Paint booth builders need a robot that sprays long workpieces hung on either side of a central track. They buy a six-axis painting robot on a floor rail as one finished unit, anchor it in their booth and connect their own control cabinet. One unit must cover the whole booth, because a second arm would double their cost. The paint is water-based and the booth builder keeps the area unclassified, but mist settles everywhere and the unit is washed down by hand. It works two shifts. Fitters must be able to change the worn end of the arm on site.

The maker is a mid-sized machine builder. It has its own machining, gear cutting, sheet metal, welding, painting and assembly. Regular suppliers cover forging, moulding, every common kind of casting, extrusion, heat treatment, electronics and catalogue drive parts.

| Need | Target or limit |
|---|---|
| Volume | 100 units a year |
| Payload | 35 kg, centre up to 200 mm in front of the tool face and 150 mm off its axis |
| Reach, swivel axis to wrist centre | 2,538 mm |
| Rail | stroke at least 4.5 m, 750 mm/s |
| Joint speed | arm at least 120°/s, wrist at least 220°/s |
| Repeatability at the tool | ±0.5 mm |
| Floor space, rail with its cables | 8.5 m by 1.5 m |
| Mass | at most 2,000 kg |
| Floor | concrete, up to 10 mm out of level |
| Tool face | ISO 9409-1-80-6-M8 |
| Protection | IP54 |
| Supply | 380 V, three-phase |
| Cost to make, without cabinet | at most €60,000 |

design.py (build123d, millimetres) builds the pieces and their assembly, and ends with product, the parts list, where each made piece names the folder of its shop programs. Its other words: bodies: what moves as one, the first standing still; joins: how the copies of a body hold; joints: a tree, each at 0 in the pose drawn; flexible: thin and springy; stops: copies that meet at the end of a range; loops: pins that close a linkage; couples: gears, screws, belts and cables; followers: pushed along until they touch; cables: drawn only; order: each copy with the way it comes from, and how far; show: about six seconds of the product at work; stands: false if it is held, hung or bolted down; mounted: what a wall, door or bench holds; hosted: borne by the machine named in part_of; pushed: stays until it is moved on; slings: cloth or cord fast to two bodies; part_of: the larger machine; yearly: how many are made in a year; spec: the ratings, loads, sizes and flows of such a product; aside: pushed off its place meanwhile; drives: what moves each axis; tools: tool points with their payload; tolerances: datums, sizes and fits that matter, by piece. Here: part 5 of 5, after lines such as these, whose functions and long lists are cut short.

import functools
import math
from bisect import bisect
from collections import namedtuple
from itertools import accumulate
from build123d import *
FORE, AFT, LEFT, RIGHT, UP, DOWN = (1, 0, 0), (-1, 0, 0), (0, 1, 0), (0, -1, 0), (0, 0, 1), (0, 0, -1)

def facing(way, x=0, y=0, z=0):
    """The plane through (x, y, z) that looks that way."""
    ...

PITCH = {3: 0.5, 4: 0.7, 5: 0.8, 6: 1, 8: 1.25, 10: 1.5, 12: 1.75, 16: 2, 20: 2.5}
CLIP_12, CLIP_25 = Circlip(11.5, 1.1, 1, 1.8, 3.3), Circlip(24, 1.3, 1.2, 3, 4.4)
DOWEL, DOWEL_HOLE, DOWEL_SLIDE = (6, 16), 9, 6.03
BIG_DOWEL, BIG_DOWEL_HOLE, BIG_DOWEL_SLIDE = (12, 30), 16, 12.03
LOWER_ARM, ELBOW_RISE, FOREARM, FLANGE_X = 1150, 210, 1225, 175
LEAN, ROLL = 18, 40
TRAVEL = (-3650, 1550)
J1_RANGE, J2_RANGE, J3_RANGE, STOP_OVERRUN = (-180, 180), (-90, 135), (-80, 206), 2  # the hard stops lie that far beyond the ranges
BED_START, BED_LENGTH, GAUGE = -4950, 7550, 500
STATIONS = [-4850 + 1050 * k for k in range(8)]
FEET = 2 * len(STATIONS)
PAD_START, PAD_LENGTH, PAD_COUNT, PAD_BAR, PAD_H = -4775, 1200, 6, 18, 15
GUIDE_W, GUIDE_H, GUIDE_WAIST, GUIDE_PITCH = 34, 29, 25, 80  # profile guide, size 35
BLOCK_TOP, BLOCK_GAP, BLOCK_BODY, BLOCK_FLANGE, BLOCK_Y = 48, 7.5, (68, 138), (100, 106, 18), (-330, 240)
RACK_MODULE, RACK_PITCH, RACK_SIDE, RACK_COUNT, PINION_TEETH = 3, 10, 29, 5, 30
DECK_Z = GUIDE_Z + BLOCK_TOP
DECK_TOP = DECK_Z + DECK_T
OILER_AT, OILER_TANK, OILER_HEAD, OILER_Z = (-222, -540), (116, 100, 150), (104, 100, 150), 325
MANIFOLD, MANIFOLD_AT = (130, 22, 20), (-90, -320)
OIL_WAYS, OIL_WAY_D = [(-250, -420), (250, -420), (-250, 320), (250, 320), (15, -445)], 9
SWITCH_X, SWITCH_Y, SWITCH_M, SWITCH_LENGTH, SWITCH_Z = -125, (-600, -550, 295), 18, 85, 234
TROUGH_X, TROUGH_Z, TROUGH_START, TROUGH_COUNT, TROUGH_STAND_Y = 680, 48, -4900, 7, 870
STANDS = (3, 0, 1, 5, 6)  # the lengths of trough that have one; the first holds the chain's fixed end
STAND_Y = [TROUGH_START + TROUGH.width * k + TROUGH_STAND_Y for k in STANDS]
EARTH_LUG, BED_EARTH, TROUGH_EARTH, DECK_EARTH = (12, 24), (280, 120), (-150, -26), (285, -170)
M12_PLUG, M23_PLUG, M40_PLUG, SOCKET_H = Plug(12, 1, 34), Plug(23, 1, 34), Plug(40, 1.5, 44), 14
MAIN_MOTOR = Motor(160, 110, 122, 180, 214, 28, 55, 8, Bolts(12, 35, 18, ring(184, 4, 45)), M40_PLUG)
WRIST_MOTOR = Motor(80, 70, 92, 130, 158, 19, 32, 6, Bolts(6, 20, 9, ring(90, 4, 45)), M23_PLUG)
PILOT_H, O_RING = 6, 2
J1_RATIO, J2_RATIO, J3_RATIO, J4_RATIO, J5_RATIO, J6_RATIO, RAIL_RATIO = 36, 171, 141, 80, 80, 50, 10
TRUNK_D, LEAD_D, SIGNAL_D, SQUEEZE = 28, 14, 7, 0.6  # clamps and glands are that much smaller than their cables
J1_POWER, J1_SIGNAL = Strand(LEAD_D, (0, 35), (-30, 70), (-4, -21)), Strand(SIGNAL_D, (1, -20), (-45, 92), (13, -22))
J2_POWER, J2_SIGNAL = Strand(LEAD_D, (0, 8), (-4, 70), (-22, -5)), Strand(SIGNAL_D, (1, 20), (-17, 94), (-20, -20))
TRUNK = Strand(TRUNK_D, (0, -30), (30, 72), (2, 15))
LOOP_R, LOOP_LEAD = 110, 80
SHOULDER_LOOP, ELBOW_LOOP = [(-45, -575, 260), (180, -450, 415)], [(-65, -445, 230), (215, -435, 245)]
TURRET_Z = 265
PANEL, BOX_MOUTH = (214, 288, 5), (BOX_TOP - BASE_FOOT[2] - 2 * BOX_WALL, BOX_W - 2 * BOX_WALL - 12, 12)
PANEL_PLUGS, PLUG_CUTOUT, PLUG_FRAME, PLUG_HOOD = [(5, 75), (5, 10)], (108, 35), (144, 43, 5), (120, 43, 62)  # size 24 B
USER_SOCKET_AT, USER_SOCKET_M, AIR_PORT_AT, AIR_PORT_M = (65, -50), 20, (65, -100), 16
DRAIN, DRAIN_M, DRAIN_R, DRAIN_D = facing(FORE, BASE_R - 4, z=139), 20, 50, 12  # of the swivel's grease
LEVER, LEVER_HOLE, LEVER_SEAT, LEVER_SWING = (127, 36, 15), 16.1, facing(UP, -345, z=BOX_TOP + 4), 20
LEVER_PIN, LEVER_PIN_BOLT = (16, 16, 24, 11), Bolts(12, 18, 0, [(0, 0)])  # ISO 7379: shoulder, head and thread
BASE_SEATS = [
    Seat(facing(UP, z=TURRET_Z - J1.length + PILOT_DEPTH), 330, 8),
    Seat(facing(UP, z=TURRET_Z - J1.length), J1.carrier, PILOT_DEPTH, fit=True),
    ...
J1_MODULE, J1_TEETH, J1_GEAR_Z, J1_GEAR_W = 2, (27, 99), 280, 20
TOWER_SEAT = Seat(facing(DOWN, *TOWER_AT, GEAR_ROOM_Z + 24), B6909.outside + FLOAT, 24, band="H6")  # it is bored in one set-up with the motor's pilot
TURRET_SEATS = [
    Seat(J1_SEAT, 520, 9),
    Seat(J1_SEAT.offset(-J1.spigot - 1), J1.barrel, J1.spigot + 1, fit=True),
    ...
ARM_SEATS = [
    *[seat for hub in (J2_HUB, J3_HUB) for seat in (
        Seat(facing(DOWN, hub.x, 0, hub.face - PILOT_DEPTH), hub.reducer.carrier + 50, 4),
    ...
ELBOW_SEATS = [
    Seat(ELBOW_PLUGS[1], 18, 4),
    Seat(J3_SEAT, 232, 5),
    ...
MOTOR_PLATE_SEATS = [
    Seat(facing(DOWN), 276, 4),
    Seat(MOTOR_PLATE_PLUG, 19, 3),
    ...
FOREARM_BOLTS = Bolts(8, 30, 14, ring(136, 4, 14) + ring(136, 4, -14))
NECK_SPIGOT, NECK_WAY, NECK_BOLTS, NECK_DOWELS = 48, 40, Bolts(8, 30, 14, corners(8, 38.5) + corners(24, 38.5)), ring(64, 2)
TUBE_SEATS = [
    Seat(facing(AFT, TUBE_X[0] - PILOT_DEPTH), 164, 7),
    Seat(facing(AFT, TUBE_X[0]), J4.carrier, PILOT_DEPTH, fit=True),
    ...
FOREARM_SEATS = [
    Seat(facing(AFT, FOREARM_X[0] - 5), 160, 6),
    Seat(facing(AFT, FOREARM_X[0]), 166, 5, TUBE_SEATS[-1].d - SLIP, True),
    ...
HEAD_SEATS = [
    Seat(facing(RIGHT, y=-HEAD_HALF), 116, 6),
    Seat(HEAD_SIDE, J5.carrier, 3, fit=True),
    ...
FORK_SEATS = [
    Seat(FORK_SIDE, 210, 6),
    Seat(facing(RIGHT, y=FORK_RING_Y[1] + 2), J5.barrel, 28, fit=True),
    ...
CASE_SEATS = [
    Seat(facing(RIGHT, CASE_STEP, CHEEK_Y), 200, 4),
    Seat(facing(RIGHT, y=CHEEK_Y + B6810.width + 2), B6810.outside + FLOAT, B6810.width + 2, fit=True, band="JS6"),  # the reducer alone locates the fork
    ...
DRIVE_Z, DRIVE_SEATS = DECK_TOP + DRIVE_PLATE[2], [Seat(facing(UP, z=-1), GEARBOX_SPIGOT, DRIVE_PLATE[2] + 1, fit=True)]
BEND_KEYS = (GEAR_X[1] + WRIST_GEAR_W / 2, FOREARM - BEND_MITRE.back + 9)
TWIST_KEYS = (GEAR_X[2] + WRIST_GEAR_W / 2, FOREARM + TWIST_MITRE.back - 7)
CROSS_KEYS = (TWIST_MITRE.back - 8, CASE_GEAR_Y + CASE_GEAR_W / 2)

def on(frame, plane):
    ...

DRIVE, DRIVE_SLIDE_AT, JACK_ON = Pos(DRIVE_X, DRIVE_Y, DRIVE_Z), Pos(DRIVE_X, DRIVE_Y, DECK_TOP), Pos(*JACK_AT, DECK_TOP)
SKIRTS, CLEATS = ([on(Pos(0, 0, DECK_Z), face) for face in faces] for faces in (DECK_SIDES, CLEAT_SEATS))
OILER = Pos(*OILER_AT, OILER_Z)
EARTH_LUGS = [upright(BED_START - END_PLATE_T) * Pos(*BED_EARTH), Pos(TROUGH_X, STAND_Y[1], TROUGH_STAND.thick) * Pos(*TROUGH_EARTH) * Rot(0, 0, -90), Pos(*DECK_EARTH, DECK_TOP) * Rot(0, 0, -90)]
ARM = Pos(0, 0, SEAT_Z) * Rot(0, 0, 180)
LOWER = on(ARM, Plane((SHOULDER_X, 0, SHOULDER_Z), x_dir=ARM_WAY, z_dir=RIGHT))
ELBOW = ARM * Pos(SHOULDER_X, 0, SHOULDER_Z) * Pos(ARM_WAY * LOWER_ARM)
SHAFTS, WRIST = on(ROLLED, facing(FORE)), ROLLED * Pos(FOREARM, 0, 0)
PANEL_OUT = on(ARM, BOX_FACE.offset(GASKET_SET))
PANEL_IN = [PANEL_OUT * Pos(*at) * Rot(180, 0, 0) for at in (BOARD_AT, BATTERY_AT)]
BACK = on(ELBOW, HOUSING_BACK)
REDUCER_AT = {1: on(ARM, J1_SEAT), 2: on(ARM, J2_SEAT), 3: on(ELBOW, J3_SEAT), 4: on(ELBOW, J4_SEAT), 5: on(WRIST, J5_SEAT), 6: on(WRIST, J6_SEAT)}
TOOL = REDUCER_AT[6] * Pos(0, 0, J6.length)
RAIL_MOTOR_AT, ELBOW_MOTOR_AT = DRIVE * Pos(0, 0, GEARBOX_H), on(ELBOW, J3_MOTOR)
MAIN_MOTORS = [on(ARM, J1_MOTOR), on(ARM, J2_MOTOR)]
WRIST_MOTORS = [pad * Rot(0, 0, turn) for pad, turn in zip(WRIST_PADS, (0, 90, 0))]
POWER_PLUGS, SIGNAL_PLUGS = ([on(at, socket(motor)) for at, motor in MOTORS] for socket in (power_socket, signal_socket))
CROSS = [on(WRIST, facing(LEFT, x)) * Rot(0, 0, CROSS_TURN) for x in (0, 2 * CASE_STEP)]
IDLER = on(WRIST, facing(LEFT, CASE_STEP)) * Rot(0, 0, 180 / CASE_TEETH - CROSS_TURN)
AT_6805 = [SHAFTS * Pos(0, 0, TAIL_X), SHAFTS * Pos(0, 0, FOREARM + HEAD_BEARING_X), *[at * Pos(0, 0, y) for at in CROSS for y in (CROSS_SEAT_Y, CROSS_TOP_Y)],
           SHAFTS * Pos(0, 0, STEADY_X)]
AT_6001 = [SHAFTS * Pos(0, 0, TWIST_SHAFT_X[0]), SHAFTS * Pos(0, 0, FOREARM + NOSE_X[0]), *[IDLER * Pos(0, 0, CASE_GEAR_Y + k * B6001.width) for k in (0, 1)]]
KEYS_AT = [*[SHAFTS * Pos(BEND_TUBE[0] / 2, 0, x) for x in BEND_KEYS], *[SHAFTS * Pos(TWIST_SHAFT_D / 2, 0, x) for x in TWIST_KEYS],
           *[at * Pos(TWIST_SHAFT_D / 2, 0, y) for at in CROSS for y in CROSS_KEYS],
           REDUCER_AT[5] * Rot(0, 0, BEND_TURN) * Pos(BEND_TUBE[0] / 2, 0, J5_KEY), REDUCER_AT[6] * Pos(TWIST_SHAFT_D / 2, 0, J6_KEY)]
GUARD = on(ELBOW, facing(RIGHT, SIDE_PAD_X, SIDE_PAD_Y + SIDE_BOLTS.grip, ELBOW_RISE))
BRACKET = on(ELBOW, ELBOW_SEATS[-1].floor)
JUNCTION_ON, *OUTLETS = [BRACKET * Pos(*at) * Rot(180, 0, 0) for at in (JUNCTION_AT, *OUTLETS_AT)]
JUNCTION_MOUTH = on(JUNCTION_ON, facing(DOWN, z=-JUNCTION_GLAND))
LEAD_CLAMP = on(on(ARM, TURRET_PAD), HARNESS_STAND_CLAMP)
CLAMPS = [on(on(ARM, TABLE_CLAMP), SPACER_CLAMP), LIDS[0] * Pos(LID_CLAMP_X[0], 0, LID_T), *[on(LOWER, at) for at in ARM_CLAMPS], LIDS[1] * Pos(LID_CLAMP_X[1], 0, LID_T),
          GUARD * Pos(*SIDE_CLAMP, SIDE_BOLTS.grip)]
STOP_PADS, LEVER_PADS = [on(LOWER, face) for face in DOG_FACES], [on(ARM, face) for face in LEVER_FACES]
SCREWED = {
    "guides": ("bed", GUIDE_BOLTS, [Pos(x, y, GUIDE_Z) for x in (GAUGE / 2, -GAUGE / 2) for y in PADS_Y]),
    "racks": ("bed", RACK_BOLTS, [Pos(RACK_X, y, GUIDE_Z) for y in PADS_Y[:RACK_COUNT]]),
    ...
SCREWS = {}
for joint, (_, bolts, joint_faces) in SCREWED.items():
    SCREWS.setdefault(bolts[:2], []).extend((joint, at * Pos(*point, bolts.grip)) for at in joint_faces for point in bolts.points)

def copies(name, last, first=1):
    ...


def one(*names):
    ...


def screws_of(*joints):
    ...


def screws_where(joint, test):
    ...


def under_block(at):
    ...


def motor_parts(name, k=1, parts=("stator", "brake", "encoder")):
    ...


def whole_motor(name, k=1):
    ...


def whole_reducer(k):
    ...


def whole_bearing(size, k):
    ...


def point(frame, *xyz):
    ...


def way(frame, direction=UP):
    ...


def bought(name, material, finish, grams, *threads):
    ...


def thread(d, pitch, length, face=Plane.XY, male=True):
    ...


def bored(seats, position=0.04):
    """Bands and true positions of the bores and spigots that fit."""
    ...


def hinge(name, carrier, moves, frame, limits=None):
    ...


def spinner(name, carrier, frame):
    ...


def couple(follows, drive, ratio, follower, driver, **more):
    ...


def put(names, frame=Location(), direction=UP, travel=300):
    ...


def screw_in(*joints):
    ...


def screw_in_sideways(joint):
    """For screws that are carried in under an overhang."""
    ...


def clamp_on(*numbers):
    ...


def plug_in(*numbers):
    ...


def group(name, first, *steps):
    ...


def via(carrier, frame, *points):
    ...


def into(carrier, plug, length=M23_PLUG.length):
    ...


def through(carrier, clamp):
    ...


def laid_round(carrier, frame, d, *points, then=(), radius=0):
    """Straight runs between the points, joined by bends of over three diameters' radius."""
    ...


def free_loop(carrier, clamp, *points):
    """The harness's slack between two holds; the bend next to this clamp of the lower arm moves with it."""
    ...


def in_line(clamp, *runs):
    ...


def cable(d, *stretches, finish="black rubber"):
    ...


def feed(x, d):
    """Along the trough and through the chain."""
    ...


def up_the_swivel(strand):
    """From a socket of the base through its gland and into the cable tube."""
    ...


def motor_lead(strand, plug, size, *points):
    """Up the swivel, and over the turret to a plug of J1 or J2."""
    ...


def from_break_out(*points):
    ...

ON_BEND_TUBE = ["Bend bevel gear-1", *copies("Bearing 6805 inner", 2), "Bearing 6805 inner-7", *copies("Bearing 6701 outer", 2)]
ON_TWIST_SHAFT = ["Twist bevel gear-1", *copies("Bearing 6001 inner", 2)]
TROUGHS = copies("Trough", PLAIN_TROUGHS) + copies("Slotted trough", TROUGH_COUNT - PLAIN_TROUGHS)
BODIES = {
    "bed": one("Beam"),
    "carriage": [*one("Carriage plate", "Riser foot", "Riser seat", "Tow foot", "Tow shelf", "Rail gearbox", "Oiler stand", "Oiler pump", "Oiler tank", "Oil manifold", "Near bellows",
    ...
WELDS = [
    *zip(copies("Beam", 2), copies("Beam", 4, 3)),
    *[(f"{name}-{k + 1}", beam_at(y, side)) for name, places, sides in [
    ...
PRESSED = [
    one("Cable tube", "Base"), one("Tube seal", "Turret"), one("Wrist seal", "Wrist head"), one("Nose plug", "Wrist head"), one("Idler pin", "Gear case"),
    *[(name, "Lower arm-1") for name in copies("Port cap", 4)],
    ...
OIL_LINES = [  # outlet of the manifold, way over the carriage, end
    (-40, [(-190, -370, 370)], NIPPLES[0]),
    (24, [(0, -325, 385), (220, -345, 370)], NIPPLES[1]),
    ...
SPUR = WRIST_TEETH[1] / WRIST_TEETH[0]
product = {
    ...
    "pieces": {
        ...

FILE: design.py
        "Port cap": bought("sealing cap for a 72 hole", "LDPE", "black plastic", 20),
        "Grommet": bought("rubber cable bush for a 64 hole", "rubber", "black rubber", 16),
        "Tube seal": bought("rotary shaft seal 80 x 100 x 10, type A, nbr", "rubber NBR", "black rubber", 40),
        "Wrist seal": bought("V-ring seal VA 60, nbr", "rubber NBR", "black rubber", 7),
        "Large O ring": {"bought": f"ORING {MAIN_MOTOR.pilot - 3}x{O_RING}"},
        "Small O ring": {"bought": f"ORING {WRIST_MOTOR.pilot - 3}x{O_RING}"},
        "Grease plug": bought("screw plug DIN908 M10x1, steel, hexagon socket 5", "steel", "zinc steel", 8, thread(10, 1, -8)),
        "Drain plug": bought("screw plug DIN908 M20x1.5, steel, hexagon socket 10", "steel", "zinc steel", 43, thread(DRAIN_M, 1.5, -14)),
        "Shoulder screw": bought("shoulder screw 16 x 16, M12, ISO 7379, 12.9", "alloy steel", "blackened steel", 75, thread(LEVER_PIN_BOLT.m, PITCH[LEVER_PIN_BOLT.m], -LEVER_PIN_BOLT.length)),
        "Bend shim": bought("shim ring DIN 988 25 x 35 x 0.5", "steel", "bright steel", 1.8),
        "Twist shim": bought("shim ring DIN 988 12 x 18 x 0.5", "steel", "bright steel", 0.6),
        "Key": bought("parallel key DIN6885 A 4 x 4 x 10", "steel", "bright steel", 1.2),
        **{f"Circlip {d}": {**bought(f"shaft circlip DIN 471 {d} x {size.thick}, groove {size.groove} x {size.slot}", "spring steel", "blackened spring steel", grams), "flexible": True}
           for d, size, grams in ((12, CLIP_12, 0.5), (25, CLIP_25, 1.9))},
        "Circlip 37": {**bought("bore circlip DIN 472 37 x 1.5, groove 39 x 1.6", "spring steel", "blackened spring steel", 3.7), "flexible": True},
        "Dowel": {"bought": f"ISO2338 {DOWEL[0]}x{DOWEL[1]}"},
        "Large dowel": {"bought": f"ISO2338 {BIG_DOWEL[0]}x{BIG_DOWEL[1]}"},
        **{f"Screw M{m}x{length}": {"bought": f"ISO4762 M{m}x{length}"} for m, length in SCREWS},  # of class 12.9, all set with medium thread lock
    },
    "tolerances": {name: bored(*fits) for name, *fits in [
        ("Drive plate", DRIVE_SEATS), ("Base", BASE_SEATS), ("Turret", [*TURRET_SEATS, TOWER_SEAT], 0.06), ("Lower arm", ARM_SEATS, 0.15), ("Elbow housing", ELBOW_SEATS, 0.06), ("Motor plate", MOTOR_PLATE_SEATS),
        ("Arm tube", TUBE_SEATS, 0.05), ("Forearm", FOREARM_SEATS, 0.1), ("Wrist head", HEAD_SEATS), ("Fork", FORK_SEATS), ("Gear case", CASE_SEATS)]},
    "bodies": {name: parts + screws_of(*[joint for joint in SCREWED if SCREWED[joint][0] == name]) for name, parts in BODIES.items()},
    "joins": [
        *[[*pair, "weld"] for pair in WELDS],
        *[[*pair, "press"] for pair in PRESSED],
        *[[name, carrier, "glue"] for carrier, names in [
            ("Lower arm-1", copies("Stop pad", 4)), ("Base-1", copies("Lever pad", 2)), ("Bend tube-1", ON_BEND_TUBE), ("Twist shaft-1", ON_TWIST_SHAFT)] for name in names],
        *[[cover, frame, "glue"] for cover, frame in zip(one("Near bellows", "Near bellows", "Far bellows", "Far bellows"), copies("Bellows frame", 4))],
    ],
    "slings": [[cover, "bed", "carriage"] for cover in one("Near bellows", "Far bellows")],  # pleated cloth that folds between them and never comes taut
    "joints": [
        {"name": "rail", "type": "slide", "on": "bed", "moves": "carriage", "at": [GAUGE / 2, BLOCK_Y[0], DECK_Z], "axis": LEFT, "range": TRAVEL},
        hinge("J1", "carriage", "turret", ARM * Pos(0, 0, TURRET_Z), J1_RANGE),
        hinge("J2", "turret", "lower arm", REDUCER_AT[2] * Rot(180, 0, 0), [angle + LEAN for angle in J2_RANGE]),
        hinge("J3", "lower arm", "elbow", REDUCER_AT[3], [angle + LEAN for angle in J3_RANGE]),
        hinge("J4", "elbow", "forearm", REDUCER_AT[4], (-360 - ROLL, 360 - ROLL)),
        hinge("J5", "forearm", "wrist", CROSS[0], (-125, 125)),
        hinge("J6", "wrist", "flange", TOOL, (-360, 360)),
        hinge("stop lever", "carriage", "stop lever", on(ARM, LEVER_SEAT), (-LEVER_SWING, LEVER_SWING)),
        spinner("rail pinion", "carriage", DRIVE),
        spinner("rail rotor", "carriage", RAIL_MOTOR_AT),
        spinner("J1 centre gear", "turret", REDUCER_AT[1] * Rot(180, 0, 0)),
        spinner("J1 rotor", "turret", MAIN_MOTORS[0]),
        spinner("J2 rotor", "turret", MAIN_MOTORS[1]),
        spinner("J3 rotor", "elbow", ELBOW_MOTOR_AT),
        *[spinner(f"J{k + 4} rotor", "elbow", at) for k, at in enumerate(WRIST_MOTORS)],
        spinner("J4 input", "elbow", REDUCER_AT[4]),
        spinner("J5 input", "forearm", REDUCER_AT[5]),
        spinner("bend gear", "elbow", SHAFTS * Pos(0, 0, BEND_KEYS[0])),
        spinner("twist gear", "elbow", SHAFTS * Pos(0, 0, TWIST_KEYS[0])),
        spinner("head gear", "wrist", CROSS[0] * Pos(0, 0, CROSS_KEYS[1])),
        spinner("bend tube", "forearm", AT_6805[1]),
        spinner("twist shaft", "forearm", AT_6001[1]),
        spinner("head shaft", "forearm", AT_6805[2]),
        spinner("idler", "wrist", AT_6001[2]),
        spinner("fork shaft", "wrist", AT_6805[4]),
        spinner("J6 input", "wrist", REDUCER_AT[6]),
    ],
    "stops": [{"joint": "stop lever", "at": side * LEVER_SWING, "between": ["Stop lever-1", pad]} for side, pad in zip((1, -1), copies("Lever pad", 2))],
    "followers": [{"joint": "stop lever", "between": ["Stop lever-1", *screws_of("peg")], "pushed": True}],
    "loops": [{"between": [gear, shaft], "at": point(KEYS_AT[k], 0.5, 0, 0), "axis": way(KEYS_AT[k])}
              for gear, shaft, k in (("head gear", "head shaft", 5), ("twist gear", "twist shaft", 2), ("bend gear", "bend tube", 0))],
    "couples": [
        couple("rail pinion", "rail", -360 / (PINION_TEETH * RACK_PITCH), "Rail pinion-1", "Rack-4"),  # the pinion runs over all five butted racks
        couple("rail rotor", "rail pinion", RAIL_RATIO, "Rail gearbox input-1", "Rail gearbox output-1", unit=True),
        *[couple(follows, f"J{k}", ratio, f"J{k} reducer input-1", f"J{k} reducer {'case' if k == 5 else 'output'}-1", unit=True) for k, (follows, ratio) in enumerate([
            ("J1 centre gear", J1_RATIO), ("J2 rotor", J2_RATIO), ("J3 rotor", J3_RATIO), ("J4 input", -J4_RATIO), ("J5 input", J5_RATIO), ("J6 input", -J6_RATIO)], 1)],
        couple("J1 rotor", "J1 centre gear", -J1_TEETH[1] / J1_TEETH[0], "J1 pinion-1", "J1 reducer input-1"),
        couple("J4 rotor", "J4 input", SPUR, "Wrist pinion-1", "Roll gear-1"),
        couple("bend tube", "J5 input", -1, "Bend bevel gear-1", "Bend bevel gear-2"),
        couple("J5 rotor", "bend gear", SPUR, "Wrist pinion-2", "Bend gear-1"),
        couple("fork shaft", "J6 input", -1, "Twist bevel gear-3", "Twist bevel gear-4"),
        couple("idler", "fork shaft", -1, "Idler gear-1", "Case gear-2"),
        couple("head gear", "idler", -1, "Case gear-1", "Idler gear-1"),
        couple("twist shaft", "head shaft", -1, "Twist bevel gear-1", "Twist bevel gear-2"),
        couple("J6 rotor", "twist gear", SPUR, "Wrist pinion-3", "Twist gear-1"),
    ],
    "drives": [  # the J6 motor turns with both J4 and J5
        {"joint": joint, "by": motor_parts(name, k, ("stator", "rotor")), "rated": rated, "peak": peak, "speed": speed, "brake": True, **more}
        for joint, name, k, rated, peak, speed, more in [
            ("rail", "Rail", 1, 3700, 9000, 750, {}), ("J1", "Main", 1, 2500, 6300, 180, {}), ("J2", "Main", 2, 3600, 9000, 140, {}), ("J3", "Elbow", 1, 1225, 3060, 178, {}),
            ("J4", "Wrist", 1, 225, 650, 250, {}), ("J5", "Wrist", 2, 200, 510, 250, {"with": "J4"}), ("J6", "Wrist", 3, 78, 215, 360, {"with": "J5"})]
    ],
    "tools": [{"on": "Tool flange-1", "at": point(WRIST, FLANGE_X, 0, 0), "payload_kg": 35}],
    # Supply rails, all from the cabinet outside the booth (380 V three-phase, 25 A):
    #   servo stages, 380 V: rail 8 A (24 peak), J1 and J2 21 A (54 peak), J3 10.6 A (22 peak), J4 to J6 3.2 A (10 peak);
    #   at 1.2 N m per A the windings of J1 to J3 give 290 to 305 V back at full speed, the wrist's, at 1 N m per A, 260 V;
    #   24 V, 8 A: seven brakes, each on its own output, the oiler and the three limit switches;
    #   5 V, 1.5 A: seven encoders; 3.6 V from the backup cells, through the backup board, while the cabinet is off.
    # J1 to J6 motors and brakes: the 28 power cable, base plug 1, the harness and an M40 (J1, J2, on 4 mm2) or M23 plug each. Their encoders: the 18 cable, base plug 2 and an M12 plug each.
    # Rail motor and brake: the 14 cable; its encoder: an 8 cable. Oiler, home and overtravel switches: an 8 cable to the oiler's terminals, and on to the cabinet's inputs.
    # The stop buttons and booth doors cut all servo stages and brake outputs in the cabinet, on two channels.
    "cables": [
        cable(28, feed(5, 28), via("carriage", Location(), (650, -25, 648)), into("carriage", PANEL_OUT * Pos(*PANEL_PLUGS[0]), PANEL[2] + 24 + PLUG_HOOD[2])),
        cable(18, feed(-24, 18), via("carriage", Location(), (625, 25, 645)), into("carriage", PANEL_OUT * Pos(*PANEL_PLUGS[1]), PANEL[2] + 24 + PLUG_HOOD[2])),
        cable(14, feed(32, 14), via("carriage", Location(), (690, -60, 640), (500, -220, 610), (370, -430, 560), (335, -495, 625)), into("carriage", POWER_PLUGS[0])),
        cable(8, feed(46, 8), via("carriage", Location(), (705, -70, 655), (500, -230, 690), (330, -470, 730)), into("carriage", SIGNAL_PLUGS[0])),
        cable(8, feed(57, 8), via("carriage", Location(), (720, -85, 635), (480, -260, 560), (300, -295, 400), (-60, -290, 380), (-125, -430, 500)),
              into("carriage", on(OILER, facing(FORE, OILER_HEAD[0] / 2, 20, 220)), 0), finish="grey rubber"),
        *[cable(5, [["carriage", (SWITCH_X, y, SWITCH_Z + SWITCH_LENGTH), UP]], via("carriage", Location(), *points), into("carriage", on(OILER, facing(FORE, OILER_HEAD[0] / 2, 14 * k, 190)), 0))
          for k, (y, points) in enumerate(zip(SWITCH_Y, ([(-122, -570, 460)], [(-122, -535, 460)], [(-170, 290, 360), (-222, 230, 330), (-222, -250, 330), (-130, -420, 420)])))],
        # Oil lines from the pump to the manifold, and on to the four blocks and the pinion's teeth
        cable(4, [["carriage", point(OILER, OILER_TANK[0] / 2 + 6, 35, OILER_TANK[2] + 7), FORE]], via("carriage", Location(), (-110, -420, 450)), into("carriage", Pos(*MANIFOLD_AT, DECK_TOP) * Pos(-24, 0), 38), finish="white plastic"),
        *[cable(4, [["carriage", (MANIFOLD_AT[0] + x, MANIFOLD_AT[1], DECK_TOP + 38), UP]], via("carriage", Location(), *points), [["carriage", (*at, z), DOWN] for z in (DECK_TOP + 10, DECK_Z - 2)], via("carriage", Location(), end), finish="white plastic")
          for at, (x, points, end) in zip(OIL_WAYS, OIL_LINES)],
        # Earth wires of 6 mm2 to the bed, the trough and the carriage
        *[cable(5, way_there, into(body, on(lug, facing(FORE, z=3)), EARTH_LUG[1]), finish="#9db52c plastic") for body, lug, way_there in zip(("bed", "bed", "carriage"), EARTH_LUGS, (
            via("bed", Location(), (TROUGH_X - 60, TROUGH_START, 54), (560, -4975, 60), (400, -4965, 110)),
            via("bed", Location(), (TROUGH_X - 70, TROUGH_START, 54), (575, -4935, 35), (535, -4870, 4), (530, -4200, 4)),
            feed(-44, 9) + via("carriage", Location(), (630, -70, 620), (560, -160, 540), (360, -250, 345), (290, -235, 306))))],
        # The arm's harness; each trunk bundles motor, encoder and tool leads, and is drawn from one socket
        motor_lead(J1_POWER, POWER_PLUGS[1], M40_PLUG, (-176, -21.5, 372), (-176, -21.5, 530), (-250, 10, 600)),
        motor_lead(J1_SIGNAL, SIGNAL_PLUGS[1], M12_PLUG, (-20, -50, 354), (-190, -21.5, 354), (-190, -21.5, 600)),
        motor_lead(J2_POWER, POWER_PLUGS[2], M40_PLUG, (-152, 45, 388), (-152, 200, 388), (10, 200, 388)),
        motor_lead(J2_SIGNAL, SIGNAL_PLUGS[2], M12_PLUG, (-150, 50, 403), (-150, 160, 403), (-110, 200, 403), (10, 200, 403)),
        cable(TRUNK_D, up_the_swivel(TRUNK), laid_round("turret", ARM, TRUNK_D, (*TRUNK.gland, 300), (*TRUNK.gland, 465), then=in_line(CLAMPS[0], -70, -30)), through("turret", CLAMPS[0]),
              free_loop("turret", CLAMPS[1], *in_line(CLAMPS[0], 0, LOOP_LEAD), *[point(ARM, *at) for at in SHOULDER_LOOP], *in_line(CLAMPS[1], -LOOP_LEAD, 0)),
              *[through("lower arm", clamp) for clamp in CLAMPS[1:4]], via("lower arm", LOWER, (930, 0, 312)), through("lower arm", CLAMPS[4]),
              free_loop("elbow", CLAMPS[4], *in_line(CLAMPS[4], 0, LOOP_LEAD), *[point(ELBOW, *at) for at in ELBOW_LOOP], point(JUNCTION_MOUTH, 0, 0, LOOP_LEAD), point(JUNCTION_MOUTH)),
              into("elbow", JUNCTION_MOUTH, 0)),
        cable(TRUNK_D, laid_round("elbow", ELBOW, TRUNK_D, (237, -94, 121), (237, -70, 121), (225, 113, 85), (60, 113, 85))),
        cable(9, from_break_out((-60, 120, 92), (-128, 116, 50)), into("elbow", POWER_PLUGS[3])),
        cable(6, from_break_out((-50, 140, 85), (-105, 152, 40)), into("elbow", SIGNAL_PLUGS[3])),
        cable(8, from_break_out((25, 118, 135), (20, 100, 300), (5, 10, 372), (-20, -55, 335)), into("elbow", POWER_PLUGS[4])),
        cable(6, from_break_out((12, 118, 135), (5, 95, 300), (-25, 10, 360), (-55, -55, 315)), into("elbow", SIGNAL_PLUGS[4])),
        cable(8, from_break_out((10, 135, 110), (-35, 168, 150)), into("elbow", POWER_PLUGS[5])),
        cable(6, from_break_out((-20, 128, 105), (-75, 156, 148)), into("elbow", SIGNAL_PLUGS[5])),
        cable(8, from_break_out((-80, 112, 118), (-125, 100, 220), (-110, 75, 350), (-82, 28, 394)), into("elbow", POWER_PLUGS[6])),
        cable(6, from_break_out((-90, 120, 110), (-136, 96, 220), (-126, 60, 345), (-110, 18, 378)), into("elbow", SIGNAL_PLUGS[6])),
        # The tool's wires and air hose, from the base's sockets into the harness, and from its junction to the outlets
        *[cable(8, [["carriage", point(PANEL_OUT, *at, PANEL[2] - 10), way(PANEL_OUT, DOWN)]], via("carriage", ARM, (-325, at[1] + 5, 190), (-280, at[1] / 2 + 20, 125), (-240, 32, 86)))
          for at in (USER_SOCKET_AT, AIR_PORT_AT)],
        *[cable(8, via("elbow", BRACKET * Pos(0, 0, 9), *points)) for points in ([(104, -103), (106, -155)], [(115, -98), (130, -130), (126, -178), (99, -196)])],
        # Backup cells to their board, and the board to the encoder socket
        cable(3, via("carriage", PANEL_OUT, (-50, -90, -18), (-42, -90, -34), (-20, -90, -34), (-12, -90, -10))),
        cable(5, via("carriage", PANEL_OUT, (20, -78, -10), (20, -62, -45), (28, -8, -45), (32, 10, PANEL[2] - 14))),
    ],
    "part_of": "paint booth, in whose concrete floor the anchors are set",
    "mounted": [*copies("Floor plate", FEET), *copies("Trough stand", len(STANDS))],
    "stands": False,
    "order": [
        {"put": copies("Floor plate", FEET) + copies("Trough stand", len(STAND_Y))},
        put(copies("Floor anchor", 2 * FEET) + copies("Trough anchor", 2 * len(STAND_Y)) + copies("Levelling stud", FEET)),
        put(copies("Thin nut", FEET)),
        put(copies("Thin nut", 2 * FEET, FEET + 1)),
        group("bed", copies("Beam", 2), put(copies("Beam", 4, 3)), put(copies("Cross member", len(STATIONS)) + copies("Stop bar", 2) + copies("Switch flag", 2)),
              put(copies("Foot", FEET), direction=DOWN), put(copies("Gusset", 2 * FEET)),
              *[put((copies("Rack pad", PAD_COUNT) + copies("Guide pad", PAD_COUNT))[k::2]) for k in (0, 1)], put(copies("End plate", 2))),
        put("@bed"),
        put(copies("Levelling nut", FEET)),
        put(copies("Guide rail", 2) + copies("Guide block", 4)),
        *[put(copies("Rack", RACK_COUNT)[k::2]) for k in (0, 1)],
        put(screws_where("guides", lambda at: not under_block(at))),
        {**put(screws_where("guides", under_block)), "aside": {block: [0, 3 * GUIDE_PITCH, 0] for block in copies("Guide block", 4)}},
        *screw_in("racks"),
        put(copies("Buffer", 4), direction=LEFT),
        put(copies("Buffer", 8, 5), direction=RIGHT),
        *[put(TROUGHS[k::2]) for k in (1, 0)],
        put(one("Trough tie", "Carriage plate")),
        group("drive", "Drive plate-1", put(one("Rail gearbox", "Rail gearbox output", "Rail gearbox input")), *screw_in("gearbox"),
              put("Rail pinion-1", direction=DOWN), put("Pinion end disc-1", direction=DOWN), *screw_in("rail pinion")),
        {"put": ["@drive"], "path": [[-8, 0, 0], [0, 0, 300]]},
        put(copies("Bellows cleat", 6) + copies("Limit switch", 3) + copies("Washer", 6) + copies("Large dowel", 2) + one("Oiler stand", "Oil manifold", "Jack block")),
        put("Jack nut-1", direction=AFT, travel=40),
        *[put(f"Side skirt-{k + 1}", at, travel=60) for k, at in enumerate(SKIRTS)],
        *screw_in("blocks", "jack block", "jack", "drive plate", "cleats", "right skirt", "left skirt", "oiler stand", "manifold"),
        put(one("Oiler pump", "Oiler tank"), travel=400),
        *screw_in("oiler"),
        group("riser", "Riser foot-1", put(copies("Riser cross", 2)), put(copies("Riser side", 2) + copies("Riser rib", 2)), put("Riser seat-1")),
        put("@riser", travel=400),
        put(copies("Large dowel", 4, 3)),
        group("tow bracket", "Tow foot-1", put(copies("Tow cheek", 2)), put("Tow shelf-1")),
        put("@tow bracket", travel=400),
        put(whole_motor("Rail")),
        *screw_in_sideways("riser"),
        *screw_in("tow", "rail motor"),
        group("panel", "Connector plate-1", put(copies("Base socket", 2) + one("User socket", "Air port"), PANEL_OUT), put([*copies("Standoff", 4), "Backup cells-1"], PANEL_IN[0]),
              put("Backup board-1", PANEL_IN[0]), *screw_in("sockets", "board", "battery")),
        group("base", "Base-1", put("Cable tube-1"), put("Grommet-1", direction=DOWN), put("Base gland-1", PANEL_OUT), put("Panel gasket-1", PANEL_OUT), put("@panel", PANEL_OUT), *screw_in("panel"),
              put("Drain plug-1", ARM, FORE), *[put(f"Lever pad-{k + 1}", at, travel=20) for k, at in enumerate(LEVER_PADS)], put("Stop lever-1"), put("Shoulder screw-1")),
        group("swivel", "Turret-1", put("Turret gland-1", direction=DOWN), put("Tube seal-1", direction=DOWN), put(whole_reducer(1), direction=DOWN), *screw_in("J1 case", "peg"),
              put("@base", direction=DOWN), *screw_in("J1 output")),
        put("@swivel", travel=400),
        *screw_in_sideways("base"),
        put("Turret lid-1", ARM, LEFT, 40),
        put("Harness stand-1"),
        *[put(half, LEAD_CLAMP) for half in copies("Lead clamp", 2)],
        put("Clamp spacer-1"),
        *screw_in("clamp spacer"),
        *clamp_on(1),
        *screw_in("turret lid", "harness stand", "turret clamp", "table clamp"),
        *plug_in(1, 2, 3, 4),
        put(whole_reducer(2), REDUCER_AT[2]),
        *screw_in("J2 case"),
        group("J1 pinion", "J1 pinion-1", put(whole_bearing(6909, 1))),
        group("J1 motor", whole_motor("Main"), put("Large O ring-1", direction=DOWN), put("@J1 pinion", direction=DOWN), *screw_in("J1 pinion")),
        put("@J1 motor", travel=500),
        group("J2 motor", whole_motor("Main", 2), put("Large O ring-2", MAIN_MOTORS[1], DOWN)),
        put("@J2 motor", MAIN_MOTORS[1], travel=400),
        *screw_in("J1 motor", "J2 motor"),
        group("lower arm", "Lower arm-1", put(copies("Port cap", 2), LOWER, DOWN), put(copies("Port cap", 4, 3), LOWER), *[put(f"Stop pad-{k + 1}", at) for k, at in enumerate(STOP_PADS)]),
        put("@lower arm", LOWER),
        *screw_in("J2 output"),
        group("bend tube", "Bend tube-1", put(whole_bearing(6701, 1), BACK), put(whole_bearing(6701, 2), SHAFTS), put("Circlip 25-5", SHAFTS), put("Bend spacer-1", SHAFTS),
              put("Circlip 25-4", BACK, travel=400), put(whole_bearing(6805, 7), BACK, travel=400), put("Circlip 25-3", BACK), put(whole_bearing(6805, 1), BACK)),
        group("twist shaft", "Twist shaft-1", put("Circlip 12-4", SHAFTS), put("Key-4", SHAFTS, FORE), put("Twist bevel gear-1", SHAFTS), put("Gear spacer-1", SHAFTS)),
        group("nose", "Nose plug-1", put(whole_bearing(6001, 2), SHAFTS, DOWN)),
        *[group(name, f"Cross shaft-{k}", put(whole_bearing(6805, 2 * k + 1), CROSS[0], DOWN), put(whole_bearing(6805, 2 * k + 2), CROSS[0]), put(f"Twist shim-{k}", CROSS[0], DOWN),
                put(copies("Key", 2 * k + 4, 2 * k + 3), CROSS[0], FORE), put(f"Twist bevel gear-{k + 1}", CROSS[0], DOWN)) for k, name in ((1, "head shaft"), (2, "fork shaft"))],
        group("bend reducer", whole_reducer(5), put("Bend shim-1", CROSS[0]), put("Key-9", KEYS_AT[8], FORE), put("Bend bevel gear-2", CROSS[0])),
        group("twist reducer", whole_reducer(6), put("Dowel-7", SHAFTS), put("Twist shim-3", SHAFTS, DOWN), put("Key-10", KEYS_AT[9], FORE), put("Twist bevel gear-4", SHAFTS, DOWN)),
        group("idler", "Idler gear-1", put(whole_bearing(6001, 3), IDLER, DOWN), put(whole_bearing(6001, 4), IDLER)),
        *[group(f"J{k + 3} motor", whole_motor("Wrist", k), put(f"Small O ring-{k}", SHAFTS), put(f"Wrist pinion-{k}", SHAFTS), *screw_in(f"J{k + 3} pinion")) for k in (1, 2, 3)],
        group("J3 motor", whole_motor("Elbow"), put("Large O ring-3", ELBOW_MOTOR_AT, DOWN)),
        group("roll reducer", whole_reducer(4), put("Roll gear-1", BACK)),
        group("elbow", "Elbow housing-1", put(whole_reducer(3), REDUCER_AT[3]), put("@roll reducer", SHAFTS), *screw_in("J3 case", "J4 case"),
              put(copies("Dowel", 2), BACK), *plug_in(5, 6, 7)),
        put("@elbow", LOWER, DOWN, 400),
        *screw_in("J3 output"),
        put("Arm tube-1", SHAFTS),
        *screw_in("J4 output"),
        put("Forearm-1", SHAFTS),
        *[{"put": [screw], "path": [way(SHAFTS, (0, 0, FOREARM_BOLTS.length + 5)), way(SHAFTS, (3 * x, 3 * y, 0))]} for screw, (x, y) in zip(screws_of("forearm"), FOREARM_BOLTS.points)],
        put(copies("Dowel", 6, 5), SHAFTS),
        group("head", "Wrist head-1", put(whole_bearing(6805, 2), BACK), put("Circlip 37-2", BACK), put("@bend tube", BACK), put("Bend spacer-2", SHAFTS),
              {"put": ["Key-2"], "path": [way(SHAFTS, (10, 0, 0)), way(SHAFTS, (0, 0, 300))]}, put("Bend bevel gear-1", SHAFTS), put("@twist shaft", SHAFTS, travel=1300), put("@nose", SHAFTS)),
        put("@head", SHAFTS, travel=1200),
        *[{"put": [screw], "path": [way(BACK, (0, 0, NECK_BOLTS.length + 5)), way(SHAFTS, (0, -2 * y, 0))]} for screw, (_, y) in zip(screws_of("neck"), NECK_BOLTS.points)],
        put("Circlip 25-2", BACK),
        {"put": ["Key-1"], "path": [way(SHAFTS, (10, 0, 0)), way(BACK, (0, 0, 300))]},
        put("Bend gear-1", BACK),
        put("Circlip 25-1", BACK),
        put("Circlip 12-2", BACK),
        {"put": ["Key-3"], "path": [way(SHAFTS, (10, 0, 0)), way(BACK, (0, 0, 300))]},
        put("Twist gear-1", BACK),
        put("Circlip 12-1", BACK),
        put("Circlip 12-3", BACK),
        put(whole_bearing(6001, 1), BACK),
        put("Motor plate-1", BACK),
        *screw_in("motor plate"),
        *plug_in(8, 9, 10, 11),
        *[put(f"@J{k} motor", BACK) for k in (4, 5, 6)],
        put("@J3 motor", ELBOW_MOTOR_AT),
        *screw_in("wrist motors", "J3 motor"),
        put("@head shaft", CROSS[0]),
        put(one("Circlip 37", "Wrist seal"), CROSS[0]),
        put(whole_bearing(6810, 1), CROSS[0]),
        group("fork", "Fork-1", put("@fork shaft", CROSS[1]), put("@twist reducer", SHAFTS), *screw_in("J6 case"), put(copies("Dowel", 4, 3), CROSS[1]), *plug_in(12, 13)),
        put("@fork", SHAFTS),
        put("@bend reducer", CROSS[0], DOWN),
        *screw_in("J5 output", "J5 case"),
        put("Bend cover-1", CROSS[0], DOWN),
        put("Gear case-1", CROSS[0]),
        *screw_in("bend cover", "gear case"),
        put(["Idler pin-1", *copies("Case gear", 2)], IDLER),
        put("@idler", IDLER),
        put(copies("Circlip 12", 6, 5), IDLER),
        put("Gear case lid-1", IDLER),
        *plug_in(14, 15),
        put("Tool flange-1", SHAFTS),
        *screw_in("gear case lid", "tool flange"),
        put(one("Shoulder lid", "Elbow lid"), LOWER),
        *clamp_on(2, 3, 4, 5),
        group("guard", "Motor guard-1", *clamp_on(6), *screw_in("guard clamp")),
        put("@guard", GUARD, DOWN),
        group("bracket", "Harness bracket-1", put(["Harness junction-1", "User socket-2", "Air port-2"], JUNCTION_ON), *screw_in("junction")),
        put("@bracket", BRACKET),
        *screw_in("shoulder lid", "elbow lid", "arm clamps", "guard", "bracket"),
        put(copies("Base plug", 2), PANEL_OUT, travel=500),
        *[put(plug, at, travel=60) for plug, at in zip(["Power plug-1", *copies("Main power plug", 2), *copies("Power plug", 5, 2), *copies("Signal plug", 7)], POWER_PLUGS + SIGNAL_PLUGS)],
        *[put(f"Earth lug-{k + 1}", at, travel=60) for k, at in enumerate(EARTH_LUGS)],
        *screw_in("bed earth", "trough earth", "carriage earth"),
        put("Cable chain-1", direction=LEFT, travel=3800),  # it is unrolled into the trough and folded back onto the tow bracket
        *screw_in("chain foot", "chain head"),
        *[group(name, f"{name}-1", put(f"Bellows frame-{k}", direction=RIGHT), put(f"Bellows frame-{k + 1}", direction=LEFT)) for name, k in (("Near bellows", 1), ("Far bellows", 3))],
        put("@Near bellows"),
        put("@Far bellows"),
        *screw_in("near frame", "front frame", "far frame"),
        {"put": screws_of("back frame"), "path": [[0, -15, 0], [0, 0, 60], [-800, 0, 0]]},
    ],
    "show": [{"move": dict(zip(("rail", "J1", "J2", "J3", "J4", "J5", "J6"), pose)), "seconds": seconds} for *pose, seconds in [
        (900, -20, 28, 12, 12, -26, -50, 1.5),
        (-1800, 20, 28, 12, -92, -26, 50, 3.6),
        (-1800, 20, 48, -8, -64, -58, 14, 1),
        (0, -20, 48, -8, -16, -58, -14, 2.4),
        (0, 0, 0, 0, 0, 0, 0, 1.2)]],
    "spec": {"grams": 1600000, "volts": 380, "ip": 54},  # the arm's 600 kg and the rail's 1000 kg
}
